We need an AC servo motor with a holding brake and an encoder, for the people who build small robots and machine axes on our 460 V drives. Their axes start and stop all day, so the rotor has to be light to turn: no more than 5 kg cm². They need 2.2 kW at 5000 rpm, 6.55 N m at standstill for as long as they like, and 19.8 N m in bursts. It should also turn smoothly at a crawl. Plan on 10,000 a year. It's an upper-middle product: buyers pay for reliability, but they do compare prices.

It bolts to existing machines, so the front is fixed: IEC 60072 FF115, with a 95 mm pilot, four 10 mm holes on a 115 mm circle, and a 19 x 40 mm shaft with a 6 mm key and an M6 thread in its end. Keep the flange within 110 mm square, the body within 220 mm behind the mounting face, everything within 105 mm above the shaft axis, and the mass under 8.5 kg. Belts pull with about 500 N at the middle of the shaft end, and the bearings should last 20,000 hours at full speed. The air is up to 40 °C and there's no fan. IP50 is enough, but some customers will want to add a shaft seal.

The brake must hold 10.2 N m when its 24 V goes off, with less than a degree of play. The drive reads 2000 lines a turn plus commutation signals, on 5 V, and wants a contact that opens when the windings overheat. Customers keep their M23 cables, nine-way for power and brake and seventeen-way for feedback. These must be able to leave either toward the shaft or out to the side.

---

**What the brief fixes**

Stations below are distances behind the mounting face.

- 2.2 kW at 5000 rpm is 2200 / 524 = 4.2 N m. Standstill at 6.55 N m therefore sets the copper, and full speed sets the iron loss.
- The belt's 500 N acts 20 mm ahead of the mounting face. With bearing centres at 17 and 166.5 mm, the front bearing carries 500 x 186.5 / 149.5 = 624 N and the rear one 124 N.
- Without a fan, heat leaves only through the housing and the flange.

**Torque from a slim rotor**

1. *Slim and long.* Torque grows with radius squared times length, and inertia with radius to the fourth. I choose 50.6 mm over the wrap and 76.2 mm of stack. Standstill torque then needs 6.55 / (2π x 0.0253² x 0.0762) = 21 kPa of shear at the rotor's surface, which is moderate for a potted stator. A 60 mm rotor of equal torque would be 54 mm long, but its inertia would pass 5 kg cm².

2. *Twelve teeth, eight poles, one coil on each tooth.* The end insulators stand only 9 mm proud of the stack. A distributed winding crosses its coils at both ends, and the body has just 23 mm of length to spare.

3. *38 turns of 0.95 mm wire, four coils in series a phase.* This gives about 0.73 N m per ampere of amplitude, so 9.2 A makes 6.7 N m. The line voltage induced at 5000 rpm peaks at 0.73 / 1.5 x 524 x √3 = 442 V, against 650 V from the rectified supply. Half as many turns again would exceed that supply.

4. *0.35 mm laminations.* Four pole pairs at 5000 rpm reverse the flux at 333 Hz, where thicker sheet runs hotter.

5. *Three magnet rows, each turned 5° from the last.* Teeth and poles coincide every 15°, so three steps of 5° cancel most of the cogging. Straight arc magnets can then be bought. Pips and dimples on the sintered sleeves set the angle. Each magnet pulls outward with 0.0103 x 0.0233 x 524² = 66 N. A row of eight puts 8 x 66 / 2π = 84 N into the aramid wrap, or 11 MPa where it bears over 1000, so it holds even without the bond. The running gap is 0.5 mm.

**Keeping the stator tight in aluminium**

6. *An extruded 6063 housing.* A casting with 1° of draft would need 2.4 mm a side cut away over this 140.3 mm length. The profile also gives channels for the mounting bolts' heads.

7. *Shrink fit plus pins.* The stator goes in with 0.10 to 0.175 mm of interference. Aluminium outgrows steel, and at 105 °C only about 0.01 mm of the least fit remains. Two 4 mm pins back it up: peak torque puts 19.8 / 0.044 / 2 = 225 N on each, or 18 MPa of shear.

**Shaft and bearings**

8. *Front bearing fixed, rear floating.* Housing and shaft differ in growth by over 0.1 mm when hot. A 6204 is clamped in the flange. A 6202 slides in the rear housing against a 90 N wave spring, and an O-ring keeps its outer ring from creeping. Taking C = 12.8 kN, the 6204 lasts (12800 / 624)³ million turns, about 29,000 hours at 5000 rpm. The spring's 90 N is too little beside 624 N to shorten that.

9. *C45 shaft.* At the front circlip groove, 19 mm across, the belt gives 500 x 30 / 673 = 22 MPa of bending and peak torque gives 15 MPa of shear. Tripled for the notch, they combine to √(66² + 3 x 45²) = 102 MPa, well within C45's endurance of about 250 MPa.

**A brake that shares the housing with an encoder**

10. *Brake between rotor and rear bearing.* Behind the bearing it would be easier to change, but its hub would sit on a journal no thicker than the 15 mm bearing bore, and its dust would fall beside the encoder. The price is that the rear bearing must be pulled to reach it.

11. *Six springs press, a coil releases.* Each spring gives 17.5 N/mm x 5.85 mm = 102 N. Two faces at 30.25 mm mean radius hold 2 x 0.28 x 613 x 0.03025 = 10.4 N m. Three spacers set the 0.15 mm air gap and carry the armature's torque.

12. *Encoder with its own bearings.* Length tolerances from front bearing to rear housing add up to 0.25 mm. With the disc and sensor on one small body, that error never reaches their gap. A folded spring-steel tether stops the body turning but yields to run-out.

13. *Leads through the brake's rim.* Two channels in the rim and two windows in the bearing wall take the phase and thermal-switch leads straight back. Potted sleeves keep them upright while the brake slides past. Both connectors stand on the rear housing's pad, clear of the stator.

**How the pieces are made at 10,000 a year**

- Front flange and rear housing: die-cast A380, machined only at seats, joints and holes.
- Housing: extruded, sawn, bored from both ends, tapped and reamed.
- Laminations: progressive die. The outside must hold 0.04 mm for the shrink fit, so the die is carbide.
- End insulators: moulded PPS-GF40, with winding edges rounded to 1 mm for the enamel.
- Shaft: turned, keyways milled, seats ground between centres.
- Rotor sleeves, brake hub and brake pot: sintered, then reamed or ground where they fit.
- Brake plate and armature: blanked mild steel, ground flat. Spacers: turned. Friction disc: pressed phenolic compound, faced.
- Balance rings: stamped brass. Bearing plate and tether: stamped steel. Encoder can and cover: pressed steel. Encoder body and hub: turned.
- Bought: bearings, magnets, wire, brake coil, code disc, thermal switches, M23 receptacles, seals and screws.

**Order of assembly**

1. Press the pins into the housing. Stack and wind the stator, add switches, winding board and sleeves, shrink it in with the housing at 180 °C, and pot both ends.
2. Clamp the front bearing in the flange and screw the flange on with eight M4.
3. Shrink rings and sleeves on the shaft, bond and wrap the magnets, magnetise and balance. Fit the brake hub.
4. Build the brake, slide it on with its coil fed, and press on the rear bearing. Set the rear housing over both and screw the brake to it.
5. Guide this group in from behind against the magnets' pull, drawing the shaft into the front bearing by its M6 thread.
6. Screw on the rear housing with four M4, then fit the front circlip, the earth lead and the encoder. Direct current locks the rotor while a pin key turns the encoder hub into phase.
7. Wire the connectors and close the cover.

To change the brake, take the contacts of stator, switches and brake out of the connectors, and renew the rear bearing.

**Check against the brief**

- FF115 mounting and shaft end: met, 95 mm pilot, four 10 mm holes on 115 mm, 19 x 40 mm shaft with 6 mm key and M6.
- Flange within 110 mm: met, 98.3 mm. Turned outward, the connectors reach 60 mm from the axis.
- Body within 220 mm: met, 197 mm.
- Height above the axis within 105 mm: met, 91.5 mm.
- Mass under 8.5 kg: 7.3 kg expected, to be weighed.
- Inertia within 5 kg cm²: met, about 3.9 by calculation.
- 6.55 N m at standstill: torque met by calculation; the heat of holding it without limit is to be tested. 19.8 N m peak: to be tested, since saturation leaves an estimated 20.3 N m at 31 A.
- Smooth at a crawl: to be tested.
- 2.2 kW at 5000 rpm in 40 °C air: to be tested, and the main risk. I estimate about 105 °C at the rear housing and 123 °C at the encoder's line driver, which is rated for 125. The nitrile seals and the least shrink fit are also near their limits. Before release the driver needs a higher rating or a cooler place, and the seals must become FKM.
- 500 N for 20,000 hours: met for bearing fatigue. Grease life at this heat is to be tested.
- Brake at 10.2 N m: to be tested when new. It holds 10.4 N m at a friction of 0.28, and the springs' tolerance can use up that 2% of margin. Narrowly missed when worn: at a 0.31 mm gap the springs relax and it holds 10.1 N m. Bedded linings should grip better, which a test must show. Before release the springs must be made strong enough that even the weakest set holds 10.2 N m at the widest gap allowed, because a hanging axis could sink on a worn brake. More watts could overheat the encoder, so that gap must come down to about 0.25 mm, where the same coil pulls up to (0.31 / 0.25)² = 1.5 times as hard; that it lifts the strongest set when hot is to be tested. The model doesn't yet have either change, the stronger springs or the smaller gap limit.
- Brake play under a degree: about 34 minutes from disc and spacers as drawn, but not shown for every brake. The disc's square hole has only the general ±0.3 mm, which can open its play to 0.4 mm, or 0.4 / 14 rad = 98 minutes. The squares of hub and disc need closer limits, which the model lacks.
- 2000 lines, commutation signals and 5 V: to be tested. The model has no sensor or line driver yet. Sensor pin-out, its match to the code disc and the socket's heat rating must be confirmed before boards are ordered.
- M23 cables, forward or outward: met, each connector swivels 180°.
- Overheat contact: met, one switch on each phase, in series, opening at 140 °C.
- IP50: to be tested. An empty 52 x 7 mm pocket takes the optional shaft seal.
- Cost: not costed; to be worked out for 10,000 a year before release.

design.py (build123d, millimetres) builds the pieces and their assembly, and ends with product, the parts list, where each made piece names the folder of its shop programs. Its other words: bodies: what moves as one, the first standing still; joins: how the copies of a body hold; joints: a tree, each at 0 in the pose drawn; after: joints that move first; holds_by: the pair that keeps a setting, or hand, or load; flexible: thin and springy; stops: copies that meet at the end of a range; springs: their two ends; cables: drawn only; order: each copy with the way it comes from, and how far; show: about six seconds of the product at work; stands: false if it is held, hung or bolted down; mounted: what a wall, door or bench holds; in_place: wound, tied or threaded where it sits; yearly: how many are made in a year; spec: the ratings, loads, sizes and flows of such a product; drives: what moves each axis; tools: tool points with their payload; tolerances: datums, sizes and fits that matter, by piece. Part 1 of 3:

FILE: design.py
"""Low-inertia AC servo motor, flange 115, with holding brake and incremental encoder.

Pieces on the shaft's line are built along their own z, which points from the flange to the cover, with y up.
A station is a distance behind the mounting face. Corners are (x, y) or (x, y, radius); turned sections are (r, z).
"""

import math
from functools import cache

from build123d import *


# ---- Frame
SQUARE = 98.3
HALF = SQUARE / 2
STOCK = 0.5  # on the machined faces of the castings
LEAD_IN = 0.5
TIE_OUT, TIE_ALONG = 45, 26.5  # the M4 screws that hold both end shields on the housing
TIE_SCREW, TIE_HOLE, TIE_LENGTH = 4, 4.5, 12
TIE_TAP_DEPTH, TIE_DRILL_DEPTH = 10, 12
SPIGOT_BORE, SPIGOT_PLAY, SPIGOT_LENGTH, SPIGOT_INSIDE = 91, 0.04, 5, 85
SPIGOT_R = (SPIGOT_BORE - SPIGOT_PLAY) / 2
SEAL_ID, SEAL_CORD = 88, 1.5
SEAL_GROOVE_D, SEAL_GROOVE_WIDTH, SEAL_GROOVE_START = 88.7, 2, 1.7
PIN_D, PIN_LENGTH, PIN_HOLE = 4, 6, 3.98  # ISO 2338 dowels that clock stator and brake

# ---- Front flange: IEC 60072 FF115
BOLT_CIRCLE, BOLT_HOLE, BOLT_SEAT, BOLT_SEAT_DEPTH = 115, 10, 14, 0.3
EAR_THICK, EAR_RADIUS, FLANGE_DRAFT = 10.2, 7, 2.5
NOTCH_DEPTH, NOTCH_RADIUS, NOTCH_ANGLE = 6.8, 4.45, 42
PILOT_D, PILOT_HEIGHT, PILOT_INSIDE = 95, 2.7, 91
FACE_RECESS = 1.5  # of all that lies inside the pilot, so that a pulley on the shaft's shoulder runs clear
LIP_SEAL_D, LIP_SEAL_FLOOR, LIP_D = 52, FACE_RECESS + 7, 42  # empty pocket for the optional shaft seal
POCKET_IN, POCKET_OUT, POCKET_FLOOR, POCKET_DRAFT, POCKET_STEP_R, POCKET_STEP = 29.5, 41.5, 7.2, 4, 33, 5.5
RIB_WIDTH, RIB_END_R, RIB_END_WIDTH, RIB_END_LENGTH, GUTTER_R, GUTTER_FLOOR = 8, 39.5, 17, 5, 42.5, 3.5
FRONT_BEARING = (20, 47, 14)  # 6204
FRONT_BEARING_AT = 10
FRONT_HUB_D, PLATE_NIP = 55, 0.18  # the hub ends short, so that the plate springs on a bearing that is up to 0.12 narrow
FRONT_HUB_END = FRONT_BEARING_AT + FRONT_BEARING[2] - PLATE_NIP
PLATE_D, PLATE_BORE, PLATE_THICK, PLATE_SCREW_R, PLATE_BOSS_D = 66, 41, 2.28, 28.5, 7.6
PLATE_TAP_DEPTH, PLATE_DRILL_DEPTH = 7, 8.5

# ---- Housing
JOINT_AT = 150.5  # station of the seam between housing and rear housing
HOUSING_LENGTH = JOINT_AT - EAR_THICK
BARREL_D, TOP_HALF, TOP_RADIUS, SIDE_HALF, SIDE_RADIUS, CHANNEL_RADIUS = 96, 31, 4.5, 31.6, 1, 5
GROOVE_FROM, GROOVE_TO, GROOVE_IN_ANGLE, GROOVE_OUT_ANGLE, GROOVE_RADIUS = 11.7, 23, 45, 20, 0.6
FRONT_BORE = 87  # round the front end turns
LABEL_SIZE, LABEL_AT, LABEL_THICK, LABEL_RADIUS = (36, 19), 128.3, 0.1, 2
NAMEPLATE_SIZE, NAMEPLATE_AT = (70, 20), 80
STATOR_PINS_AT = (55, 100)  # under the nameplate

# ---- Rear housing and cover
REAR_LENGTH, REAR_DRAFT, REAR_PLATE = 36, 1, 4
REAR_SIDE, PAD_HALF, PAD_HEIGHT, FOOT_HALF = 48.6, 36.3, 50.5, 20.2
SHOULDER_TOP, SHOULDER, HIP, FOOT_TOP = 30.2, (43, 21.4), (36.4, -32.1), (22.4, -43)
SIDE_TOP, SIDE_BOTTOM, SIDE_BOTTOM_RADIUS, EAR_BLEND = 21, -30.4, 7, 5
CREASE_DEPTH, CREASE_LENGTH, SHUT_OFF = 2.5, 30, 5  # the housing's grooves run out in the rear housing
REAR_WALL, PAD_WALL, ROOM_DRAFT, SCREW_BOSS, PAD_RIB = 3.5, 4, 2, 2.8, 8.2  # walls at the cover's face
BRAKE_REGISTER, BRAKE_SEAT, WALL_BACK = 6, 9.5, 13.5  # the bearing wall, from the seam
REGISTER_LAND, CORNER_CORE, CORNER_CORE_D, CORNER_CORE_DEPTH, PAD_CORE_HALF, PAD_CORE = 16, (43.5, -25), 5, 16, 6, (40.3, 45.3)
REAR_BEARING = (15, 35, 11)  # 6202
REAR_BEARING_AT, REAR_BEARING_PLAY = 161, 0.01
CREEP_GROOVE_D = 37.3  # for the O-ring that keeps the floating outer ring from turning
WAVE_D, WAVE_BORE, WAVE_THICK, WAVE_HEIGHT, WAVE_SINK = 34.6, 29, 0.5, 1.7, 0.2  # fitted height, 2.7 when free
WAVE_SEAT = REAR_BEARING_AT + REAR_BEARING[2] + WAVE_HEIGHT - JOINT_AT
CREEP_RING_AT = REAR_BEARING_AT + REAR_BEARING[2] / 2 - JOINT_AT
REAR_HUB_D, REAR_HUB_END, REAR_HUB_HOLE = 43, 25, 26
WINDOW_IN, WINDOW_ANGLE, WINDOW_SPAN = 24, 60, 34  # ways for the leads
POST_R, EARTH_POST_R, POST_D, POST_TOP = 37, 35.5, 6.6, 16.5  # two posts for the tether, one for the earth lug
M3_TAP_DEPTH, M3_DRILL_DEPTH, M3_COUNTERSINK = 7, 8.5, 6.72
COVER_SCREWS = [(31.3, 39), (-31.3, 39), (-42.7, -23.7), (42.7, -23.7)]
COVER_THICK, COVER_INSET, COVER_TOP, COVER_HOLE = 1.21, 0.9, 49.5, 3.4
BEAD_R, BEAD_ROOT_R, BEAD_DEPTH, BEAD_RADIUS = 42, 38.6, 3.8, 2
DOME_R, DOME_HEIGHT, DOME_RADIUS = 27, 8.8, 14
GASKET_THICK, GASKET_FITTED = 0.8, 0.65
COVER_AT = JOINT_AT + REAR_LENGTH + GASKET_FITTED

# ---- Connectors: M23 x 1, right-angle, rotatable
CONNECTOR_X, CONNECTOR_AT, LEAD_WAY, LEAD_WAY_DEPTH = 21, 169.5, 17, 7
BASE_SQUARE, BASE_HOLES, BASE_PLATE, BASE_TOP, BASE_TOP_SQUARE, COLLAR_TOP = 28, 22.6, 3.5, 10, 26, 11.5
BASE_TAP_DEPTH, BASE_DRILL_DEPTH = 5.5, 6.6
BASE_SEAL_ID, SWIVEL_D, SWIVEL_FLOOR = 20, 21, 4
COLUMN_D, HOOD_D, HOOD_AXIS, HOOD_TOP, HOOD_BACK, HOOD_FRONT = 26.4, 27, 28.2, 41, -13.8, 23
BACK_FLAT, BACK_RADIUS, BACK_BOTTOM, MITRE_TOP = 16, 5, 14.5, 37.5
CHEEK_BACK, CHEEK_FRONT, HOOD_FLATS, HOOD_FLAT_LENGTH, HOOD_FLAT_AT, LUG_ANGLE = -6.5, (7, 24), 25.4, 7, 15, 160
NOSE_D, NOSE_BORE, NOSE_FRONT, NOSE_BAND, NOSE_SPIGOT, NOSE_SPIGOT_D = 23, 20, 39, 4, 6, 22
INSERT_BACK, INSERT_FACE, CONTACT_TIP = 17, 29, 36
POWER_BUNDLE, FEEDBACK_BUNDLE, TIE_HEIGHT = 7.2, 5.8, 1  # the leads, tied on each swivel's axis

# ---- Stator
STACK, STACK_AT, LAMINATIONS, LAMINATION_THICK = 76.2, 34.3, 217, 0.35
STATOR_D, STATOR_SHRINK, STATOR_BORE = 90, 0.1, 51.6  # the least shrink; 0.01 of it is left at 105 C
PIN_NOTCH, PIN_NOTCH_R = 4.1, 43
TEETH, TOOTH_WIDTH, SLOT_MOUTH, SLOT_RADIUS = 12, 7.5, 2.8, 0.5
TIP_R, TOOTH_FROM, SLOT_FLOOR_R, SLOT_FLOOR_RADIUS = 26.8, 27.9, 41, 36
PITCH = 360 / TEETH
PEG_R, PEG_HOLE, PEG_D, PEG_LENGTH, PEGS = 41.5, 2.3, 2, 2.5, 3
LINER_THICK, WEDGE_THICK, WEDGE_WIDTH = 0.25, 0.5, 5.6
INSULATOR_PLATE, INSULATOR_HEIGHT, INSULATOR_D, INSULATOR_BORE, WINDING_RADIUS = 2.5, 9, 86, 52.2, 1
RIM_INSIDE, RIM_THICK, FENCE_WIDTH, FENCE_THICK, FENCE_HEIGHT = 82.3, 1.7, 7.2, 1.7, 6.5
COIL_FROM, COIL_TO, COIL_PLAY, NEEDLE_LANE = 28.4, 39.5, 0.3, 2.2
TURNS, MAGNET_WIRE = 38, 0.95  # layers of 10, 10, 9, 6 and 3; 0.73 N m an ampere of amplitude with hot magnets
COIL_END_R, COIL_END_SPREAD, COIL_END_HOLE = 35.5, 3.5, 1.3  # the two wire ends that stand up through the board
LINK_BOARD_D, LINK_BOARD_BORE, LINK_BOARD_THICK = 86, 53, 1.6
LINK_BOARD_AT = STACK_AT + STACK + INSULATOR_HEIGHT
LINK_BOARD_BACK = LINK_BOARD_AT + LINK_BOARD_THICK
LEAD_R, LEAD_SPREAD, PHASE_HOLE, PHASE_LEAD = 39.2, 11.5, 2, 2.4
LEAD_SLEEVE_D, LEAD_SLEEVE_BORE, LEAD_SLEEVE_END = 3.4, 2.6, 159
PHASE_ANGLES = [WINDOW_ANGLE + k * LEAD_SPREAD for k in (-1, 0, 1)]
SWITCH_SIZE, SWITCH_R, SWITCH_ANGLES = (4.8, 9, 2.6), 31, (90, 120, 150)  # one on each phase
SWITCH_LEAD, SWITCH_STRAND, SWITCH_WIRES_AT, SWITCH_LEAD_ANGLE = 1.2, 2, 7.3, 180 - PHASE_ANGLES[0]
RESIN_FRONT_COVER, RESIN_REAR_COVER = 0.7, 1
RESIN_END = LINK_BOARD_BACK + RESIN_REAR_COVER

# ---- Rotor; shaft end to IEC 60072: 19 j6 x 40, key DIN 6885 A, centre thread M6
SHAFT_D, SHAFT_OUT, END_THREAD, END_TAP_DEPTH, END_DRILL_DEPTH = 19, 40, 6, 16, 20
KEY_WIDTH, KEY_LENGTH, KEY_AT, KEYWAY_WIDTH, KEYWAY_DEPTH = 6, 25, -22.5, 5.97, 3.5  # keyways P9
SEAT_OVER = 0.01  # k6 seats under the bearings
COLLAR_D, SLEEVE_BORE, SLEEVE_PRESS, SLEEVE_D = 27, 24, 0.04, 43
POLES, MAGNET_ROWS, MAGNET_LENGTH, MAGNET_ARC, BOND = 8, 3, 25.2, 39, 0.05
ROW = STACK / MAGNET_ROWS
ROW_SKEW = 360 / math.lcm(TEETH, POLES) / MAGNET_ROWS  # a third of the cogging's period from row to row, which cancels it
POLE_RIB_HEIGHT, POLE_RIB_ARC, PIP_R, PIP_D, PIP_HEIGHT, PIP_PLAY = 0.8, 5.5, 17, 4, 1, 0.1
BALANCE_D, BALANCE_BORE, BALANCE_THICK, BALANCE_HOLE = 49.6, 23.98, 2.28, 4.4
ROTOR_D, WRAP_THICK = 50, 0.3
HUB_SEAT_D, HUB_AT, HUB_LENGTH, HUB_KEY_LENGTH, HUB_KEYWAY, HUB_RECESS_D, HUB_RECESS = 20, 113.6, 14.8, 12, 2.8, 28.6, 1.5
TAIL_AT, TAIL_D, TAIL_END, TAIL_TAP_DEPTH, TAIL_DRILL_DEPTH = 174.6, 8, 184, 8.5, 10.5
# DIN 471 rings by shaft: thickness, groove, groove width, lug height, back width, plier hole, lug width, gap
CIRCLIPS = {20: (1.2, 19, 1.3, 4, 2.6, 2, 4, 3.6), 15: (1, 14.3, 1.1, 3.6, 2.2, 1.7, 3.4, 3.3)}

# ---- Brake
BRAKE_D, BRAKE_PLAY, BRAKE_BORE, BRAKE_LENGTH = 82, 0.15, 22, 24
AIR_GAP = 0.15  # 0.10 to 0.20 when new; at 130 C and 21.6 V the coil lifts the armature over 0.31
COIL_GROOVE_IN, COIL_GROOVE_OUT, COIL_GROOVE_DEPTH = 23, 33.5, 17.5
LEAD_CHANNEL, LEAD_CHANNEL_RADIUS = 4, 3.2
SPACER_R, SPACER_ANGLE, MOUNT_R, MOUNT_ANGLES, BRAKE_TAP_DEPTH, BRAKE_DRILL_DEPTH = 36.5, 90, 37, (20, 160, 270), 9.6, 11.6
BRAKE_PIN_ANGLE, BRAKE_PIN_OUT, BRAKE_PIN_DEPTH, BRAKE_PIN_WAY = 240, 2.5, 5, 4.3
SPRINGS, SPRING_R, SPRING_POCKET, SPRING_POCKET_DEPTH = 6, 17.3, 7.4, 18
SPRING_D, SPRING_WIRE, SPRING_COILS, SPRING_FREE = 7, 1.3, 9, 24  # 610 N in all: 10.4 N m at a friction of 0.28, 14.8 at 0.4
SPRING_FITTED = SPRING_POCKET_DEPTH + AIR_GAP
BRAKE_LEAD_R, BRAKE_LEAD_HOLE, BRAKE_LEAD, BUSH_BORE = 29, 4.5, 1.4, 3.4
ARMATURE_THICK, BRAKE_PLATE_THICK, BRAKE_PLATE_BORE = 6.2, 3.3, 54
DISC_D, DISC_THICK, LINING_BORE, LINING_STEP, DISC_BOSS_D, DISC_BOSS = 66, 3.2, 55, 0.3, 51, 3.5
HUB_SQUARE, HUB_RADIUS, HUB_TURN, HUB_CHAMFER, HUB_FLAT = 34, 3, 45, 0.4, 0.2
DISC_PLAY, SPACER_PLAY, DISC_CORNER = 0.1, 0.1, 2.5  # 25 and 9 minutes of backlash
SPACER_HOLE, SPACER_BORE = 6, 3.2
SPACER_D, SPACER_LENGTH = SPACER_HOLE - SPACER_PLAY, DISC_THICK + ARMATURE_THICK + AIR_GAP
BRAKE_AT = JOINT_AT + BRAKE_SEAT - BRAKE_LENGTH
ARMATURE_AT = BRAKE_AT - AIR_GAP - ARMATURE_THICK
DISC_AT = ARMATURE_AT - DISC_THICK
BRAKE_PLATE_AT = DISC_AT - BRAKE_PLATE_THICK

# ---- Encoder
ENCODER_AT, TETHER_AT = 175.2, 175.5
TETHER_THICK, TETHER_BEND, TETHER_D, TETHER_BORE, TETHER_SLOT_ARC = 0.3, 1.2, 61, 53, 8
TETHER_ARM, TETHER_LEG, TETHER_LEG_R, TETHER_FOOT_R, TETHER_CORNER = 8, 12, 32.2, 41, 1
TETHER_SCREW_AT, M2_HOLE, M2_TAP_DEPTH, M2_DRILL_DEPTH = 9.1, 2.2, 4.4, 5.6
ENCODER_BEARING, BOND_PLAY = (12, 21, 5), 0.02  # two 6801, bonded under preload
ENCODER_BOSS_D, ENCODER_FACE, ENCODER_NECK_D, ENCODER_BAND, ENCODER_D, ENCODER_FLATS = 23, 1.6, 46, 7, 49, 48
ENCODER_LENGTH, ENCODER_LIP, ENCODER_LIP_D = 15.2, 1, 19  # the sensor stands 0.9 over the disc
ENCODER_FLOOR, ENCODER_ROOM_D, CAN_SEAT, CAN_SEAT_D = 11.3, 35.6, 11.5, 47
CAN_THICK, CAN_PLAY, CAN_RIM_PLAY, CAN_HEIGHT, CAN_RADIUS, CAN_HOLE, CAN_WINDOW = 0.46, 0.1, 0.15, 7.3, 1.5, 14, 23
ENCODER_HUB_SHOULDER_D, DISC_SEAT, DISC_SEAT_D, ENCODER_HUB_END = 14.6, 12.4, 20, 13.9
CENTRE_SEAT, CENTRE_SEAT_D, PIN_KEY_R, PIN_KEY_HOLE, PIN_KEY_DEPTH = 11.4, 6, 4.6, 1.5, 2
CODE_DISC_D, CODE_DISC_BORE, CODE_DISC_THICK, CODE_TRACK_R = 33.2, 13, 1, 14.5
LED_D, LED_HEIGHT, LED_RIM_D, LED_RIM = 4.7, 5.3, 5.4, 0.3  # TO-46
LED_PLAY, LED_SEAT, LED_LEAD, LED_LEAD_HOLE, LED_LEAD_PITCH, LED_WELL_D, LED_WELL_R, LED_WELL = 0.1, 6, 0.7, 3, 1.3, 9.5, 17.2, 5
ENCODER_BOARD_D, ENCODER_BOARD_BORE, ENCODER_BOARD_THICK, BOARD_SCREW_R, BOARD_SCREW_ANGLE, SENSOR_ANGLE = 46, 12.5, 1.2, 20.3, 30, 180
SIGNAL_LEAD, PLUG_PITCH, PLUG_WAYS = 0.9, 1.5, 12
SOCKET_TURN, SOCKET_R, SOCKET_SIZE, PLUG_GRIP = 30, 15.7, (21.75, 6.1, 2), 0.04  # Molex Pico-Lock, twelve ways; it faces the feedback connector


def polar(r, angle):
    return r * math.cos(math.radians(angle)), r * math.sin(math.radians(angle))


def mirrored(half):
    """A whole list of corners from those of its right half."""
    return [*half, *[(-x, *rest) for x, *rest in reversed(half)]]


def outline(corners):
    with BuildSketch() as sketch:
        Polygon(*[c[:2] for c in corners], align=None)
        for x, y, radius in (c for c in corners if len(c) > 2):
            fillet(sketch.vertices().sort_by_distance((x, y))[0], radius)
    return sketch.sketch


def section(corners):
    return Plane.XZ * outline(corners)


def ring(outside, inside):
    with BuildSketch() as sketch:
        Circle(outside / 2)
        Circle(inside / 2, mode=Mode.SUBTRACT)
    return sketch.sketch


def sector(inner, outer, span):
    """Part of a ring, about +x."""
    with BuildSketch() as sketch:
        add(ring(2 * outer, 2 * inner))
        Polygon((0, 0), polar(2 * outer, -span / 2), (2 * outer, 0), polar(2 * outer, span / 2), align=None, mode=Mode.INTERSECT)
    return sketch.sketch


def tapped_hole(d, pitch, tapped, drilled):
    """A blind tapped hole that runs from z = 0 toward -z."""
    core = (d - pitch) / 2
    with BuildPart() as hole:
        revolve(section([(0, 0), (d / 2, 0), (d / 2, -tapped), (core, -tapped), (core, -drilled), (0, -drilled - core * math.tan(math.radians(20)))]))
    return hole.part


def facing_front(z):
    """A plane whose holes run toward +z."""
    return Plane((0, 0, z), x_dir=(-1, 0, 0), z_dir=(0, 0, -1))


def spigot(face, way):
    """The turned spigot of an end shield with its O-ring groove, from the joint face to the tip."""
    r, floor = SPIGOT_R, SEAL_GROOVE_D / 2
    start, end = SEAL_GROOVE_START, SEAL_GROOVE_START + SEAL_GROOVE_WIDTH
    steps = [(SQUARE, 0), (r, 0), (r, start), (floor, start), (floor, end), (r, end), (r, SPIGOT_LENGTH - LEAD_IN), (r - LEAD_IN, SPIGOT_LENGTH)]
    return [(x, face + way * z) for x, z in steps]


FRONT_TIES = [(sx * x, sy * y) for x, y in ((TIE_OUT, TIE_ALONG), (TIE_ALONG, TIE_OUT)) for sx in (1, -1) for sy in (1, -1)]
REAR_TIES = [(TIE_OUT, TIE_ALONG), (-TIE_OUT, TIE_ALONG), (-TIE_ALONG, -TIE_OUT), (TIE_ALONG, -TIE_OUT)]
BOLTS = [polar(BOLT_CIRCLE / 2, 45 + 90 * k) for k in range(4)]
PLATE_SCREWS = [polar(PLATE_SCREW_R, 90 * k) for k in range(4)]
SPACERS = [polar(SPACER_R, SPACER_ANGLE + 120 * k) for k in range(3)]
MOUNTS = [polar(MOUNT_R, a) for a in MOUNT_ANGLES]
BRAKE_PIN = polar(MOUNT_R, BRAKE_PIN_ANGLE)
SPRING_PLACES = [polar(SPRING_R, 360 / SPRINGS * k) for k in range(SPRINGS)]
POSTS = [(POST_R, 0), (0, EARTH_POST_R), (-POST_R, 0)]
LEAD_PLACES = [polar(LEAD_R, a) for a in (*PHASE_ANGLES, SWITCH_LEAD_ANGLE)]
BOARD_SCREWS = [polar(BOARD_SCREW_R, SOCKET_TURN + BOARD_SCREW_ANGLE + 120 * k) for k in range(3)]
BASE_SCREWS = [(sx * BASE_HOLES / 2, sy * BASE_HOLES / 2) for sx in (1, -1) for sy in (1, -1)]
TOOTH_ANGLES = [PITCH * k for k in range(TEETH)]
SLOT_ANGLES = [a + PITCH / 2 for a in TOOTH_ANGLES]


# ================================================================ Outside

FLANGE_PILOT = [(PILOT_INSIDE / 2 + 0.3, -PILOT_HEIGHT), (PILOT_D / 2 - LEAD_IN, -PILOT_HEIGHT), (PILOT_D / 2, LEAD_IN - PILOT_HEIGHT), (PILOT_D / 2, 0), (SQUARE, 0)]
FLANGE_FRONT_BORE = [(PILOT_INSIDE / 2, 0.3 - PILOT_HEIGHT), (PILOT_INSIDE / 2, FACE_RECESS), (LIP_SEAL_D / 2 + LEAD_IN, FACE_RECESS), (LIP_SEAL_D / 2, FACE_RECESS + 1),
                     (LIP_SEAL_D / 2, LIP_SEAL_FLOOR), (LIP_D / 2, LIP_SEAL_FLOOR)]
FLANGE_REAR_BORE = [(FRONT_BEARING[1] / 2 + LEAD_IN, FRONT_HUB_END), (FRONT_BEARING[1] / 2, FRONT_HUB_END - LEAD_IN), (FRONT_BEARING[1] / 2, FRONT_BEARING_AT), (LIP_D / 2, FRONT_BEARING_AT)]
FLANGE_SPIGOT = spigot(EAR_THICK, 1)
FLANGE_PARTING = EAR_THICK + STOCK
FLANGE_CORE_MEETS = (LIP_SEAL_FLOOR + FRONT_BEARING_AT) / 2


@cache
def flange_casting():
    front, hub_end, spigot_end = -PILOT_HEIGHT - STOCK, FRONT_HUB_END + STOCK, EAR_THICK + SPIGOT_LENGTH + STOCK
    seal, lip, seat, land = LIP_SEAL_D / 2 - STOCK, LIP_D / 2 - STOCK, FRONT_BEARING[1] / 2 - STOCK, FACE_RECESS - STOCK
    apex = TIE_OUT - NOTCH_RADIUS / math.tan(math.radians(NOTCH_ANGLE / 2))
    edge, top = HALF + 2, TIE_ALONG + NOTCH_RADIUS
    notch = [(edge, top), (apex, top, NOTCH_RADIUS), (edge, top - (edge - apex) * math.tan(math.radians(NOTCH_ANGLE)))]
    with BuildPart() as casting:
        with BuildSketch(Plane.XY.offset(FLANGE_PARTING)):
            RectangleRounded(SQUARE, SQUARE, EAR_RADIUS)
        extrude(amount=-FLANGE_PARTING - STOCK, taper=FLANGE_DRAFT)
        # Pilot ring, spigot and bearing hub
        revolve(section([(PILOT_INSIDE / 2 - STOCK, -STOCK), (PILOT_INSIDE / 2 - STOCK + 0.25, front), (PILOT_D / 2 + STOCK - 0.15, front), (PILOT_D / 2 + STOCK, -STOCK)]))
        revolve(section([(SPIGOT_INSIDE / 2 - 0.35, FLANGE_PARTING), (SPIGOT_BORE / 2 + STOCK + 0.2, FLANGE_PARTING), (SPIGOT_BORE / 2 + STOCK, spigot_end), (SPIGOT_INSIDE / 2, spigot_end)]))
        with BuildSketch(Plane.XY.offset(FLANGE_PARTING)) as hub:
            Circle(FRONT_HUB_D / 2 + STOCK)
            with Locations(*PLATE_SCREWS):
                Circle(PLATE_BOSS_D / 2)
            fillet(hub.vertices().filter_by(lambda v: math.hypot(v.X, v.Y) < FRONT_HUB_D / 2 + 1 and abs(v.Y) > 1), 2)
        extrude(amount=hub_end - FLANGE_PARTING, taper=2)
        fillet(casting.faces().filter_by(Plane.XY).filter_by_position(Axis.Z, FLANGE_PARTING - 0.1, FLANGE_PARTING + 0.1).sort_by(lambda f: f.bounding_box().size.X)[0].edges(), 0.8)
        # The recess with its gutter inside the pilot, and the cored bores for seal and bearing
        revolve(section([(0, -STOCK), (PILOT_INSIDE / 2 - STOCK, -STOCK), (PILOT_INSIDE / 2 - STOCK - 0.3, GUTTER_FLOOR, 0.6), (GUTTER_R + 0.8, GUTTER_FLOOR, 0.6), (GUTTER_R, land),
                         (seal + 0.2, land), (seal - 0.25, LIP_SEAL_FLOOR - STOCK, 0.6), (lip + 0.15, LIP_SEAL_FLOOR - STOCK), (lip, FLANGE_CORE_MEETS),
                         (lip + 0.15, FRONT_BEARING_AT + STOCK), (seat - 0.35, FRONT_BEARING_AT + STOCK, 0.6), (seat + 0.25, hub_end), (0, hub_end)]), mode=Mode.SUBTRACT)
        # Four pockets between the ribs, which widen at their outer ends; a step runs round the hub
        with BuildSketch(Plane.XY.offset(land)) as pockets:
            add(ring(2 * POCKET_OUT, 2 * POCKET_IN))
            with PolarLocations(RIB_END_R, 4, 45):
                Rectangle(POCKET_OUT, RIB_WIDTH, mode=Mode.SUBTRACT)
                SlotOverall(RIB_END_WIDTH, RIB_END_LENGTH, rotation=90, mode=Mode.SUBTRACT)
            fillet(pockets.vertices().filter_by(lambda v: abs(v.Y) > 1), 1.5)
        extrude(amount=POCKET_FLOOR - land, taper=POCKET_DRAFT, mode=Mode.SUBTRACT)
        fillet(casting.faces().filter_by(Plane.XY).filter_by_position(Axis.Z, POCKET_FLOOR - 0.1, POCKET_FLOOR + 0.1).filter_by(lambda f: not f.inner_wires()).edges(), 0.8)
        revolve(section([(POCKET_IN - 1, POCKET_STEP), (POCKET_STEP_R - 0.5, POCKET_STEP, 0.8), (POCKET_STEP_R + 0.5, POCKET_FLOOR + 0.5), (POCKET_IN - 1, POCKET_FLOOR + 0.5)]))
        # Notches for the heads of the eight screws, and the cored bolt holes
        with BuildSketch(Plane.XY.offset(front)):
            with PolarLocations(0, 4):
                add(outline(notch))
                add(outline([(x, -y, *radius) for x, y, *radius in reversed(notch)]))
        extrude(amount=NOTCH_DEPTH - front, taper=3, mode=Mode.SUBTRACT)
        with BuildSketch(Plane.XY.offset(-STOCK)):
            with Locations(*BOLTS):
                Circle(BOLT_HOLE / 2 - 0.25)
        extrude(amount=FLANGE_PARTING + STOCK, taper=3, mode=Mode.SUBTRACT)
    return casting.part


def make_front_flange():
    beyond_bosses = PLATE_SCREW_R + PLATE_BOSS_D
    with BuildPart() as flange:
        add(flange_casting())
        revolve(section([*FLANGE_FRONT_BORE, *reversed(FLANGE_REAR_BORE), (beyond_bosses, FRONT_HUB_END), (beyond_bosses, EAR_THICK + SPIGOT_LENGTH), *reversed(FLANGE_SPIGOT), *reversed(FLANGE_PILOT)]), mode=Mode.INTERSECT)
        with Locations(Plane.XY.offset(EAR_THICK)):
            with Locations(*BOLTS):
                CounterBoreHole(BOLT_HOLE / 2, BOLT_SEAT / 2, BOLT_SEAT_DEPTH)
            with Locations(*FRONT_TIES):
                Hole(TIE_HOLE / 2)
        with Locations(*[(x, y, FRONT_HUB_END) for x, y in PLATE_SCREWS]):
            add(tapped_hole(3, 0.5, PLATE_TAP_DEPTH, PLATE_DRILL_DEPTH), mode=Mode.SUBTRACT)
    return flange.part


def housing_outline():
    reach = 12
    with BuildSketch() as profile:
        Circle(BARREL_D / 2)
        RectangleRounded(2 * TOP_HALF, SQUARE, TOP_RADIUS)
        RectangleRounded(SQUARE, 2 * SIDE_HALF, SIDE_RADIUS)
        fillet(profile.vertices().filter_by(lambda v: abs(math.hypot(v.X, v.Y) - BARREL_D / 2) < 0.01), CHANNEL_RADIUS)
        groove = [(HALF, GROOVE_FROM), (HALF, GROOVE_TO), (HALF - reach, GROOVE_TO - reach * math.tan(math.radians(GROOVE_OUT_ANGLE))),
                  (HALF - reach / 2, GROOVE_FROM + reach / 2 * math.tan(math.radians(GROOVE_IN_ANGLE)))]
        for sx, sy in ((1, 1), (1, -1), (-1, 1), (-1, -1)):
            add(outline([(sx * x, sy * y) for x, y in groove]), mode=Mode.SUBTRACT)
        Circle(BARREL_D / 2)  # the barrel is the floor of the grooves
        fillet(profile.vertices().filter_by(lambda v: GROOVE_FROM - 0.1 < abs(v.Y) < GROOVE_TO + 0.1), GROOVE_RADIUS)
    return profile.sketch


STATOR_SHOULDER = STACK_AT - EAR_THICK
SPIGOT_MOUTH = [(SPIGOT_BORE / 2 + LEAD_IN, 0), (SPIGOT_BORE / 2, 1.2), (SPIGOT_BORE / 2, SPIGOT_LENGTH + STOCK)]
HOUSING_FRONT_BORE = [*SPIGOT_MOUTH, (FRONT_BORE / 2, SPIGOT_LENGTH + STOCK)]
HOUSING_REAR_BORE = [*[(r, HOUSING_LENGTH - z) for r, z in SPIGOT_MOUTH], (STATOR_D / 2 + LEAD_IN, HOUSING_LENGTH - SPIGOT_LENGTH - STOCK),
                     (STATOR_D / 2, HOUSING_LENGTH - SPIGOT_LENGTH - STOCK - 1.5), (STATOR_D / 2, STATOR_SHOULDER), (FRONT_BORE / 2, STATOR_SHOULDER)]


def nameplate_side(z):
    return Plane((-HALF, 0, z), x_dir=(0, 0, 1), z_dir=(-1, 0, 0))


def make_housing():
    hole = tapped_hole(TIE_SCREW, 0.7, TIE_TAP_DEPTH, TIE_DRILL_DEPTH)
    with BuildPart() as housing:
        extrude(housing_outline(), HOUSING_LENGTH, dir=(0, 0, 1))
        revolve(section([(0, 0), *HOUSING_FRONT_BORE, *reversed(HOUSING_REAR_BORE), (0, HOUSING_LENGTH)]), mode=Mode.SUBTRACT)
        with Locations(facing_front(0)), Locations(*FRONT_TIES):
            add(hole, mode=Mode.SUBTRACT)
        with Locations(*[(x, y, HOUSING_LENGTH) for x, y in REAR_TIES]):
            add(hole, mode=Mode.SUBTRACT)
        with Locations(*[nameplate_side(station - EAR_THICK) for station in STATOR_PINS_AT]):
            Hole(PIN_HOLE / 2, PIN_LENGTH)
    return housing.part


def rear_corners(top):
    """The outline that rear housing, gasket and cover share: pad, shoulders, sides and foot."""
    return mirrored([(FOOT_HALF, -REAR_SIDE, 4), (*FOOT_TOP, 2), (*HIP, 4), (REAR_SIDE, SIDE_BOTTOM, SIDE_BOTTOM_RADIUS), (REAR_SIDE, SIDE_TOP, 2.5),
                     (*SHOULDER, 1.5), (PAD_HALF, SHOULDER_TOP, 2), (PAD_HALF, top, 2.2)])


REAR_SPIGOT = spigot(0, -1)
REAR_SEAT_D = REAR_BEARING[1] + REAR_BEARING_PLAY
REAR_BORE = [(BRAKE_D / 2, BRAKE_REGISTER - 1), (BRAKE_D / 2, BRAKE_SEAT), (REAR_SEAT_D / 2 + LEAD_IN, BRAKE_SEAT),
             (REAR_SEAT_D / 2, BRAKE_SEAT + LEAD_IN), (REAR_SEAT_D / 2, WAVE_SEAT), (REAR_HUB_HOLE / 2, WAVE_SEAT)]
CONNECTOR_ALONG = CONNECTOR_AT - JOINT_AT


def rear_mouth():
    """The encoder's room at the cover's face: a wall all round, bosses for the cover's screws and ribs for the connectors' screws."""
    side, top, foot = REAR_SIDE - REAR_WALL - STOCK, PAD_HEIGHT - PAD_WALL, REAR_WALL + STOCK - REAR_SIDE
    (upper_x, upper_y), *_, (lower_x, lower_y) = COVER_SCREWS
    rib, under = CONNECTOR_X - BASE_HOLES / 2, PAD_HEIGHT - PAD_RIB
    return outline(mirrored([
        (FOOT_HALF - REAR_WALL, foot, 2.5), (FOOT_TOP[0] - 3, FOOT_TOP[1] + 2.4), (lower_x - SCREW_BOSS, HIP[1] + 7, 2.5), (lower_x - SCREW_BOSS, lower_y + SCREW_BOSS, 2), (side, lower_y + SCREW_BOSS, 2.5),
        (side, SIDE_TOP - REAR_WALL, 2.5), (SHOULDER[0] - 2, SIDE_TOP - REAR_WALL + 1), (PAD_HALF - REAR_WALL - STOCK, SHOULDER_TOP - 1), (PAD_HALF - REAR_WALL - STOCK, upper_y - SCREW_BOSS - 1, 2),
        (upper_x - SCREW_BOSS, upper_y - SCREW_BOSS, 1.5), (upper_x - SCREW_BOSS, top, 2.5), (rib + 2.4, top, 2), (rib + 2.2, under, 1.2), (rib - 2.2, under, 1.2), (rib - 2.4, top, 2)]))


def lead_window(side):
    """A window in the bearing wall; it runs on into the corner under a connector, which it cores out."""
    first, last, wall = WINDOW_ANGLE - WINDOW_SPAN / 2, WINDOW_ANGLE + WINDOW_SPAN / 2, 1.2
    outer, boss, top = PAD_HALF - REAR_WALL - STOCK - wall, [v - SCREW_BOSS - wall for v in COVER_SCREWS[0]], PAD_HEIGHT - PAD_WALL - wall
    rib = (CONNECTOR_X - BASE_HOLES / 2 + 2.4 + wall, PAD_HEIGHT - PAD_RIB - wall)
    corners = [(*polar(WINDOW_IN, first), 2), (outer, outer * math.tan(math.radians(first)), 2), (outer, boss[1] - 2, 2), (boss[0], boss[1] - 1, 2.5), (boss[0], top, 2), (rib[0], top, 2), (*rib, 1.2),
               (rib[1] / math.tan(math.radians(last)), rib[1], 1.5), (*polar(WINDOW_IN, last), 2)]
    return outline([(side * x, *rest) for x, *rest in corners[::side]])


def rear_front_room():
    """What the front half of the die forms in the rear housing: the brake's room, the bearing pocket and the run-outs of the grooves."""
    seat = REAR_SEAT_D / 2 - STOCK
    middle = (GROOVE_FROM + GROOVE_TO) / 2
    with BuildPart() as room:
        revolve(section([(0, -SPIGOT_LENGTH - STOCK), (SPIGOT_INSIDE / 2 + 0.1, -SPIGOT_LENGTH - STOCK), (SPIGOT_INSIDE / 2 - 0.4, BRAKE_REGISTER - 1.5), (BRAKE_D / 2 - STOCK + 0.1, BRAKE_REGISTER),
                         (BRAKE_D / 2 - STOCK - 0.1, BRAKE_SEAT - STOCK, 0.6), (seat + 0.25, BRAKE_SEAT - STOCK), (seat - 0.35, WAVE_SEAT - STOCK, 0.6), (0, WAVE_SEAT - STOCK)]))
        # Cored out: the register between its three lands, and the two thick corners
        with BuildSketch(Plane.XY.offset(REAR_PLATE)):
            with PolarLocations(0, 3, 90):
                add(sector(MOUNT_R, SPIGOT_INSIDE / 2 - STOCK, 120 - REGISTER_LAND))
        extrude(amount=BRAKE_SEAT - STOCK - REAR_PLATE, taper=3)
        with BuildSketch(Plane.XY.offset(-STOCK)):
            with Locations(*mirrored([CORNER_CORE])):
                Circle(CORNER_CORE_D / 2)
        extrude(amount=CORNER_CORE_DEPTH, taper=3)
        for sx, sy in ((1, 1), (1, -1), (-1, 1), (-1, -1)):
            for z, depth in ((-STOCK, CREASE_DEPTH), (REAR_PLATE, 1), (CREASE_LENGTH, 0.05)):
                skin = REAR_SIDE - (z + STOCK) * math.tan(math.radians(REAR_DRAFT)) + 0.01
                flank, back = (GROOVE_TO - middle) * depth / CREASE_DEPTH, skin + STOCK + (CREASE_LENGTH - z) * math.tan(math.radians(SHUT_OFF))
                corners = [(skin - depth, middle), (skin, middle - flank), (back, middle - flank), (back, middle + flank), (skin, middle + flank)]
                with BuildSketch(Plane.XY.offset(z)):
                    add(outline([(sx * x, sy * y) for x, y in corners]))
            loft(ruled=True)
    return room.part


@cache
def rear_casting():
    end = REAR_LENGTH + STOCK
    with BuildPart() as casting:
        with BuildSketch(Plane.XY.offset(-STOCK)):
            add(outline(rear_corners(PAD_HEIGHT + 1)))
        extrude(amount=end + STOCK, taper=REAR_DRAFT)
        # The lower corners are as square as the housing's at the seam, and round off toward the cover
        for z, inset, bottom, radius in ((-STOCK, 0.05, -SIDE_HALF - 0.3, 1.5), (REAR_LENGTH, 0.75, SIDE_BOTTOM - 0.1, SIDE_BOTTOM_RADIUS)):
            with BuildSketch(Plane.XY.offset(z)):
                add(outline(mirrored([(REAR_SIDE - inset, bottom, radius), (REAR_SIDE - inset, 0)])))
        loft()
        # The four ears for the housing's screws; the upper two sweep up into the pad
        with BuildSketch(Plane.XY.offset(-STOCK)):
            add(outline(mirrored([(TOP_HALF, -HALF, TOP_RADIUS), (TOP_HALF, 0), (HALF, GROOVE_TO + STOCK, 2.5), (HALF, SIDE_HALF, 2.5),
                                  (PAD_HALF + 1, SIDE_HALF, EAR_BLEND), (PAD_HALF - 1.5, SIDE_HALF + 2 * EAR_BLEND)])))
        extrude(amount=REAR_PLATE + STOCK, taper=1.5)
        revolve(section([(0, -STOCK), (0, -SPIGOT_LENGTH - STOCK), (SPIGOT_BORE / 2 + STOCK, -SPIGOT_LENGTH - STOCK), (SPIGOT_BORE / 2 + STOCK + 0.2, -STOCK)]))
        # The encoder's room, whose floor is the bearing wall with its hub and posts
        extrude(Plane.XY.offset(end) * rear_mouth(), end - WALL_BACK, dir=(0, 0, -1), taper=ROOM_DRAFT, mode=Mode.SUBTRACT)
        fillet(casting.faces().filter_by(Plane.XY).filter_by_position(Axis.Z, WALL_BACK - 0.1, WALL_BACK + 0.1).sort_by(SortBy.AREA)[-1].edges(), 0.6)
        revolve(section([(0, BRAKE_SEAT), (0, WAVE_SEAT - STOCK), (REAR_HUB_HOLE / 2 - STOCK, WAVE_SEAT - STOCK), (REAR_HUB_HOLE / 2 - STOCK + 0.3, REAR_HUB_END), (REAR_HUB_D / 2 - 0.3, REAR_HUB_END, 1),
                         (REAR_HUB_D / 2 + 0.1, WALL_BACK, 1), (REAR_HUB_D / 2 + 1.3, WALL_BACK), (REAR_HUB_D / 2 + 1.3, BRAKE_SEAT)]))
        add(rear_front_room(), mode=Mode.SUBTRACT)
        with BuildSketch(Plane.XY.offset(WALL_BACK)):
            with Locations(*POSTS):
                Circle(POST_D / 2 + STOCK)
        extrude(amount=POST_TOP + STOCK - WALL_BACK, taper=5)
        for window in (lead_window(1), lead_window(-1), outline(mirrored([(PAD_CORE_HALF, y, 1.2) for y in PAD_CORE]))):
            extrude(Plane.XY.offset(WALL_BACK + 1) * window, WALL_BACK + 1 - REAR_PLATE, dir=(0, 0, -1), taper=3, mode=Mode.SUBTRACT)
    return casting.part


def make_rear_housing():
    pad = Plane((0, PAD_HEIGHT, CONNECTOR_ALONG), x_dir=(1, 0, 0), z_dir=(0, 1, 0))
    with BuildPart() as housing:
        add(rear_casting())
        revolve(section([*REAR_SPIGOT, (BRAKE_D / 2, -SPIGOT_LENGTH), *REAR_BORE[1:], (REAR_HUB_HOLE / 2, REAR_LENGTH), (SQUARE, REAR_LENGTH)]), mode=Mode.INTERSECT)
        with Locations((0, 0, CREEP_RING_AT)):
            Cylinder(CREEP_GROOVE_D / 2, SEAL_GROOVE_WIDTH, mode=Mode.SUBTRACT)
        split(bisect_by=pad, keep=Keep.BOTTOM)
        with Locations(pad), Locations((CONNECTOR_X, 0), (-CONNECTOR_X, 0)):
            CounterSinkHole(LEAD_WAY / 2, LEAD_WAY / 2 + LEAD_IN, depth=LEAD_WAY_DEPTH, counter_sink_angle=90)
            with Locations(*BASE_SCREWS):
                add(tapped_hole(3, 0.5, BASE_TAP_DEPTH, BASE_DRILL_DEPTH), mode=Mode.SUBTRACT)
        with Locations(*[(x, y, REAR_LENGTH) for x, y in COVER_SCREWS]):
            add(tapped_hole(3, 0.5, M3_TAP_DEPTH, M3_DRILL_DEPTH), mode=Mode.SUBTRACT)
        with Locations(*[(x, y, POST_TOP + STOCK) for x, y in POSTS]):
            CounterBoreHole(3 / 2, POST_D / 2 + 1, STOCK, depth=POST_TOP - BRAKE_SEAT + 1)  # faced, and tapped through
        with Locations((*BRAKE_PIN, WALL_BACK)):
            Hole(BRAKE_PIN_WAY / 2, REAR_PLATE + STOCK)
        with Locations(*[(x, y, REAR_PLATE) for x, y in REAR_TIES], *[(x, y, WALL_BACK) for x, y in MOUNTS]):
            Hole(TIE_HOLE / 2, REAR_PLATE + STOCK)
    return housing.part


def cover_outline():
    with BuildSketch() as rim:
        add(outline(rear_corners(COVER_TOP)))
        offset(amount=-COVER_INSET)
    return rim.sketch


def cover_sheet(reach):
    """The pressed sheet before it is trimmed: dome, sunk ring and flat rim."""
    middle = COVER_THICK / 2
    with BuildPart() as sheet:
        with BuildSketch(Plane.XZ):
            with BuildLine():
                FilletPolyline((0, middle + DOME_HEIGHT), (DOME_R, middle + DOME_HEIGHT), (BEAD_ROOT_R, middle - BEAD_DEPTH), (BEAD_R, middle), (reach, middle), radius=(DOME_RADIUS, BEAD_RADIUS, BEAD_RADIUS))
            trace(line_width=COVER_THICK)
        revolve()
    return sheet.part


def make_cover():
    with BuildPart() as cover:
        add(cover_sheet(SQUARE))
        extrude(cover_outline(), 2 * DOME_HEIGHT, both=True, mode=Mode.INTERSECT)
        with Locations(*COVER_SCREWS):
            Hole(COVER_HOLE / 2)
    return cover.part


def make_cover_gasket():
    with BuildPart() as gasket:
        with BuildSketch():
            add(cover_outline())
            add(rear_mouth(), mode=Mode.SUBTRACT)
            with Locations(*COVER_SCREWS):
                Circle(COVER_HOLE / 2, mode=Mode.SUBTRACT)
        extrude(amount=GASKET_THICK)
    return gasket.part


def sticker(size):
    with BuildPart() as label:
        with BuildSketch():
            RectangleRounded(*size, LABEL_RADIUS)
        extrude(amount=LABEL_THICK)
    return label.part


def make_warning_label():
    return sticker(LABEL_SIZE)


def make_nameplate():
    return sticker(NAMEPLATE_SIZE)


# ================================================================ Connectors: z up from the pad, the nose along +y

POWER_CONTACTS = [polar(6, a) for a in (180, 240, 300, 0)]  # A, B, C and earth, 6 apart
BRAKE_CONTACTS = [polar(6.4, a) for a in (45, 75, 105, 135)] + [(0, 0)]
FEEDBACK_CONTACTS = [polar(7, 90 + 360 / 11 * k) for k in range(11)] + [polar(3.6, 90 + 72 * k) for k in range(5)] + [(0, 0)]


def across_hood(y):
    """A plane across the hood's axis, facing the nose."""
    return Plane((0, y, HOOD_AXIS), x_dir=(-1, 0, 0), z_dir=(0, 1, 0))


def make_connector_base():
    with BuildPart() as base:
        with BuildSketch():
            RectangleRounded(BASE_SQUARE, BASE_SQUARE, 2.5)
        extrude(amount=BASE_PLATE)
        for z, side, corner in ((BASE_PLATE, BASE_SQUARE, 3.5), (BASE_TOP, BASE_TOP_SQUARE, 7.5)):
            with BuildSketch(Plane.XY.offset(z)) as octagon:
                Rectangle(side, side)
                chamfer(octagon.vertices(), corner)
        loft()
        with Locations((0, 0, BASE_PLATE)):
            Cylinder(BASE_TOP_SQUARE / 2, COLLAR_TOP - BASE_PLATE, align=(Align.CENTER, Align.CENTER, Align.MIN))
        with BuildSketch(Plane.XY.offset(COLLAR_TOP)):  # the lug beside the swivel
            with PolarLocations(BASE_TOP_SQUARE / 2, 1, LUG_ANGLE):
                Rectangle(2.6, 2.4)
        extrude(amount=BASE_PLATE - COLLAR_TOP)
        with Locations(*[(x, y, COLLAR_TOP) for x, y in BASE_SCREWS]):
            CounterBoreHole(COVER_HOLE / 2, 2.95, COLLAR_TOP - BASE_PLATE)
        with Locations((0, 0, COLLAR_TOP)):
            CounterBoreHole(LEAD_WAY / 2, SWIVEL_D / 2, COLLAR_TOP - SWIVEL_FLOOR)
        extrude(ring(BASE_SEAL_ID + 3.6, BASE_SEAL_ID - 0.4), 1.15, mode=Mode.SUBTRACT)
    return base.part


def make_lead_way_bush():
    """It lines the hole in the pad, and its lip lies in the chamfer under the connector."""
    r = LEAD_WAY / 2
    with BuildPart() as bush:
        revolve(section([(r - 0.7, -PAD_WALL - 1), (r + 0.05, -PAD_WALL - 1), (r + 0.05, -LEAD_IN), (r + LEAD_IN, 0), (r - 0.7, 0)]))
    return bush.part

def make_connector_elbow():
    column = COLUMN_D / 2
    mitre = [(HOOD_BACK - 1, MITRE_TOP + 0.5), (-2, HOOD_AXIS + 3), (column + 0.3, HOOD_AXIS - HOOD_D / 2 - 0.3)]  # the seam between column and hood
    with BuildPart() as elbow:
        # The column, squared at the back, on its swivel neck
        with BuildSketch(Plane.XY.offset(COLLAR_TOP)):
            Circle(column)
            add(outline(mirrored([(BACK_FLAT / 2 + 1, HOOD_BACK, BACK_RADIUS), (column - 0.6, HOOD_BACK + 7, BACK_RADIUS), (column - 0.6, 0)])))
        extrude(amount=HOOD_TOP)
        revolve(section([(0, COLLAR_TOP + 0.1), (column - 0.4, COLLAR_TOP + 0.1), (column + 0.1, COLLAR_TOP + 0.6), (column + 0.1, BACK_BOTTOM - 1), (column + 5, BACK_BOTTOM + 4), (column + 5, HOOD_TOP), (0, HOOD_TOP)]), mode=Mode.INTERSECT)
        # A flat cheek stands on each side of it
        extrude(Plane.YZ * outline([(CHEEK_BACK, BACK_BOTTOM), (*CHEEK_FRONT, 4), (CHEEK_BACK, MITRE_TOP)]), column + 0.1, both=True)
        extrude(Plane.YZ * outline([*mitre, (mitre[-1][0], 0), (mitre[0][0], 0)]), HOOD_D, both=True, mode=Mode.INTERSECT)
        revolve(section([(0, SWIVEL_FLOOR), (SWIVEL_D / 2 - 0.55, SWIVEL_FLOOR), (SWIVEL_D / 2 - 0.05, SWIVEL_FLOOR + 0.5), (SWIVEL_D / 2 - 0.05, BACK_BOTTOM - 1), (0, BACK_BOTTOM - 1)]))
        # The hood: flat on top, fluted on its shoulders, with two spanner flats
        with BuildPart() as hood:
            with BuildSketch(across_hood(HOOD_BACK)):
                Circle(HOOD_D / 2)
                with Locations((0, HOOD_TOP - HOOD_AXIS)):
                    Rectangle(HOOD_D, 5, align=(Align.CENTER, Align.MIN), mode=Mode.SUBTRACT)
                with Locations(*[polar(HOOD_D / 2 + 2.8, 90 + side * a) for side in (1, -1) for a in (32, 46, 60)]):
                    Circle(3, mode=Mode.SUBTRACT)
            extrude(amount=HOOD_FRONT - HOOD_BACK)
            with Locations(*[(side * (HOOD_FLATS / 2 + 1), HOOD_FLAT_AT, HOOD_AXIS) for side in (1, -1)]):
                Box(2, HOOD_FLAT_LENGTH, HOOD_D / 2, mode=Mode.SUBTRACT)
            extrude(Plane.YZ * outline([*mitre, (HOOD_FRONT, mitre[-1][1]), (HOOD_FRONT, HOOD_TOP + 1), (HOOD_BACK + 2.5, HOOD_TOP + 1), (HOOD_BACK - 1, HOOD_TOP - 2)]), HOOD_D, both=True, mode=Mode.INTERSECT)
            extrude(Plane.XY * outline(mirrored([(BACK_FLAT / 2 + 1, HOOD_BACK - 0.1, BACK_RADIUS), (HOOD_D / 2 + 1, HOOD_BACK + 10), (HOOD_D / 2 + 1, HOOD_FRONT)])), HOOD_TOP + 1, dir=(0, 0, 1), mode=Mode.INTERSECT)
        # The hood's screw and the indicator dimple
        with BuildSketch(Plane((0, HOOD_BACK + 5, HOOD_TOP))):
            add(ring(5.4, 4.4))
            RegularPolygon(1.2, 6)
            with Locations((0, HOOD_FRONT - HOOD_BACK - 9)):
                Circle(1.5)
        extrude(amount=-0.6, mode=Mode.SUBTRACT)
        # The way for the leads
        revolve(section([(0, 0), (LEAD_WAY / 2, 0), (LEAD_WAY / 2, HOOD_AXIS + 5, 3), (0, HOOD_AXIS + 5)]), mode=Mode.SUBTRACT)
        with Locations(across_hood(HOOD_FRONT)):
            CounterBoreHole(NOSE_BORE / 2 - 0.6, NOSE_SPIGOT_D / 2, NOSE_SPIGOT, depth=HOOD_FRONT - 5)
            Hole(LEAD_WAY / 2 - 0.5, HOOD_FRONT - 1)
    return elbow.part


def make_connector_nose():
    """Along z from the hood's mouth. The M23 x 1 thread, cut by three flats for the quick lock, is drawn as rings"""
    r, length = NOSE_D / 2, NOSE_FRONT - HOOD_FRONT
    ripple = [(r - 0.15 * (1 - math.cos(math.pi * k / 2)), NOSE_BAND + k / 4) for k in range(4 * round(length - NOSE_BAND) - 1)]
    with BuildPart() as nose:
        with BuildSketch(Plane.XZ):
            with BuildLine():
                Spline(*ripple, tangents=((0, 1), (0, 1)))
                Polyline(ripple[-1], (r - 0.7, length), (NOSE_BORE / 2, length), (NOSE_BORE / 2, -NOSE_SPIGOT), (NOSE_SPIGOT_D / 2, -NOSE_SPIGOT), (NOSE_SPIGOT_D / 2, 0),
                         (r + 0.7, 0), (r + 0.7, 1.2), (r, 1.6), ripple[0])
            make_face()
        revolve()
        with BuildSketch(Plane.XY.offset(NOSE_BAND)):
            with PolarLocations(r + 0.5, 3, 90):
                Rectangle(2, 8)
        extrude(amount=length, mode=Mode.SUBTRACT)
    return nose.part


def insert(big, small, face):
    """Where the face stands ahead of the contacts' seats, each pin is shrouded in a well of its own."""
    with BuildPart() as body:
        with BuildSketch():
            Circle(NOSE_BORE / 2)
            with Locations((0, NOSE_BORE / 2)):
                Rectangle(2, 2, mode=Mode.SUBTRACT)  # keyway for the plug
        extrude(amount=face - INSERT_BACK)
        for places, d in ((big, 2), (small, 1)):
            for place in places:
                with Locations((*place, face - INSERT_BACK)):
                    Hole(d / 2)
                    if face > INSERT_FACE:
                        Hole(d, face - INSERT_FACE)
    return body.part


def make_power_insert():
    return insert(POWER_CONTACTS, BRAKE_CONTACTS, NOSE_FRONT - 1)


def make_feedback_insert():
    return insert([], FEEDBACK_CONTACTS, INSERT_FACE)


def make_feedback_seal():
    """Drawn a little into the nose's bore, which grips it; the cable's plug seals on its face."""
    with BuildPart() as seal:
        extrude(ring(NOSE_BORE + 0.4, NOSE_BORE - 3), 2)
    return seal.part


def contact(d):
    with BuildPart() as pin:
        revolve(section([(0, -2), (0.65 * d, -2), (0.65 * d, 0), (d / 2, 0), (d / 2, CONTACT_TIP - INSERT_BACK, 0.4 * d), (0, CONTACT_TIP - INSERT_BACK)]))
    return pin.part


def make_power_contact():
    return contact(2)


def make_signal_contact():
    return contact(1)


# ================================================================ Stator


def beside_tooth(along, across):
    """A point by the tooth below the slot on +x, from its distances along and across that tooth."""
    x, y = polar(1, PITCH / 2)
    return along * x + across * y, across * x - along * y


def slot_corners(inset=0.0):
    """A slot on +x, open to the bore."""
    mouth, flank, floor = -SLOT_MOUTH / 2, TOOTH_WIDTH / 2 + inset, SLOT_FLOOR_R - inset
    root = beside_tooth(math.sqrt(floor**2 - flank**2), flank)
    side = [(STATOR_BORE / 2 - 2, mouth), (TIP_R + inset, mouth), (*beside_tooth(TOOTH_FROM + inset, flank), SLOT_RADIUS - inset), (*root, SLOT_RADIUS - inset)]
    return [*side, (floor**2 / root[0], 0, SLOT_FLOOR_RADIUS - inset), *[(x, -y, *radius) for x, y, *radius in reversed(side)]]


PEG_PLACES = [polar(PEG_R, PITCH + 360 / (2 * PEGS) * k) for k in range(2 * PEGS)]


def slotted(rim, bore):
    with BuildSketch() as sheet:
        add(rim)
        Circle(bore / 2, mode=Mode.SUBTRACT)
        with PolarLocations(0, TEETH, SLOT_ANGLES[0]):
            add(outline(slot_corners()), mode=Mode.SUBTRACT)
    return sheet.sketch


def lamination_rim():
    """The notch behind the tooth on -x slides over the housing's two pins, which clock the stator and back up the shrink fit."""
    with BuildSketch() as rim:
        Circle((STATOR_D + STATOR_SHRINK) / 2)
        with Locations((-PIN_NOTCH_R, 0)):
            Rectangle(PIN_LENGTH, PIN_NOTCH, align=(Align.MAX, Align.CENTER), mode=Mode.SUBTRACT)
        fillet(rim.vertices().filter_by(lambda v: v.X < 0), 0.3)
    return rim.sketch


def make_lamination():
    with BuildPart() as lamination:
        with BuildSketch():
            add(slotted(lamination_rim(), STATOR_BORE))
            with Locations(*PEG_PLACES):
                Circle(PEG_HOLE / 2, mode=Mode.SUBTRACT)
        extrude(amount=LAMINATION_THICK)
    return lamination.part


def tooth_edges():
    """What the two rounds take off the insulator's tooth on +x, along its coil."""
    flank = TOOTH_WIDTH / 2
    with BuildPart() as edges:
        with BuildSketch(Plane.YZ.offset(COIL_FROM)):
            Rectangle(TOOTH_WIDTH, INSULATOR_PLATE, align=(Align.CENTER, Align.MIN))
            add(outline(mirrored([(flank, 0), (flank, INSULATOR_PLATE, WINDING_RADIUS)])), mode=Mode.SUBTRACT)
        extrude(amount=COIL_TO + COIL_PLAY - COIL_FROM, dir=(1, 0, 0))
    return edges.part


@cache
def make_end_insulator():
    edges = tooth_edges()
    with BuildPart() as insulator:
        extrude(slotted(ring(INSULATOR_D, INSULATOR_BORE), INSULATOR_BORE), INSULATOR_PLATE)
        # The teeth are rounded for the wire's enamel; the first layer and the liner's end lie down on the rounds, and are drawn square
        with PolarLocations(0, TEETH):
            add(edges, mode=Mode.SUBTRACT)
        # The rim carries the board; a fence on each tooth keeps its coil out of the bore
        rim = RIM_INSIDE / 2
        revolve(section([(rim, INSULATOR_PLATE), (rim + RIM_THICK, INSULATOR_PLATE), (rim + RIM_THICK - 0.15, INSULATOR_HEIGHT), (rim + 0.15, INSULATOR_HEIGHT)]))
        with BuildSketch(Plane.XY.offset(INSULATOR_PLATE)):
            with PolarLocations(INSULATOR_BORE / 2 + 0.1 + FENCE_THICK / 2, TEETH):
                Rectangle(FENCE_THICK, FENCE_WIDTH)
        extrude(amount=FENCE_HEIGHT - INSULATOR_PLATE, taper=1.5)
        with BuildSketch():
            with Locations(*PEG_PLACES[::2]):
                Circle(PEG_D / 2)
        extrude(amount=-PEG_LENGTH, taper=1)
    return insulator.part


@cache
def make_slot_liner():
    with BuildPart() as liner:
        with BuildSketch():
            add(outline(slot_corners()))
            add(outline(slot_corners(LINER_THICK)), mode=Mode.SUBTRACT)
            Rectangle(2 * (TIP_R + LINER_THICK), SQUARE, mode=Mode.SUBTRACT)
        extrude(amount=STACK + 2 * INSULATOR_PLATE)
    return liner.part


@cache
def make_slot_wedge():
    """Paper folded to a T: its wings overlap the liner and shut the slot's mouth, its stem parts the two phases."""
    (tip_x, tip_y), (neck_x, neck_y, _) = slot_corners(LINER_THICK)[1:3]
    wing_y = -WEDGE_WIDTH / 2
    wing_x = tip_x + (neck_x - tip_x) * (wing_y - tip_y) / (neck_y - tip_y)
    half = [(tip_x, tip_y), (wing_x, wing_y), (wing_x + WEDGE_THICK, wing_y), (tip_x + WEDGE_THICK, tip_y), (tip_x + WEDGE_THICK, -WEDGE_THICK / 2), (SLOT_FLOOR_R - LINER_THICK, -WEDGE_THICK / 2)]
    with BuildPart() as wedge:
        extrude(outline([*half, *[(x, -y) for x, y in reversed(half)]]), STACK + 2 * INSULATOR_PLATE, dir=(0, 0, 1))
    return wedge.part


def coil_build(along):
    """How thick a coil may be there, with the winding needle's lane left free in the middle of the slot."""
    half_pitch = math.radians(PITCH / 2)
    return along * math.tan(half_pitch) - NEEDLE_LANE / 2 / math.cos(half_pitch) - TOOTH_WIDTH / 2 - COIL_PLAY
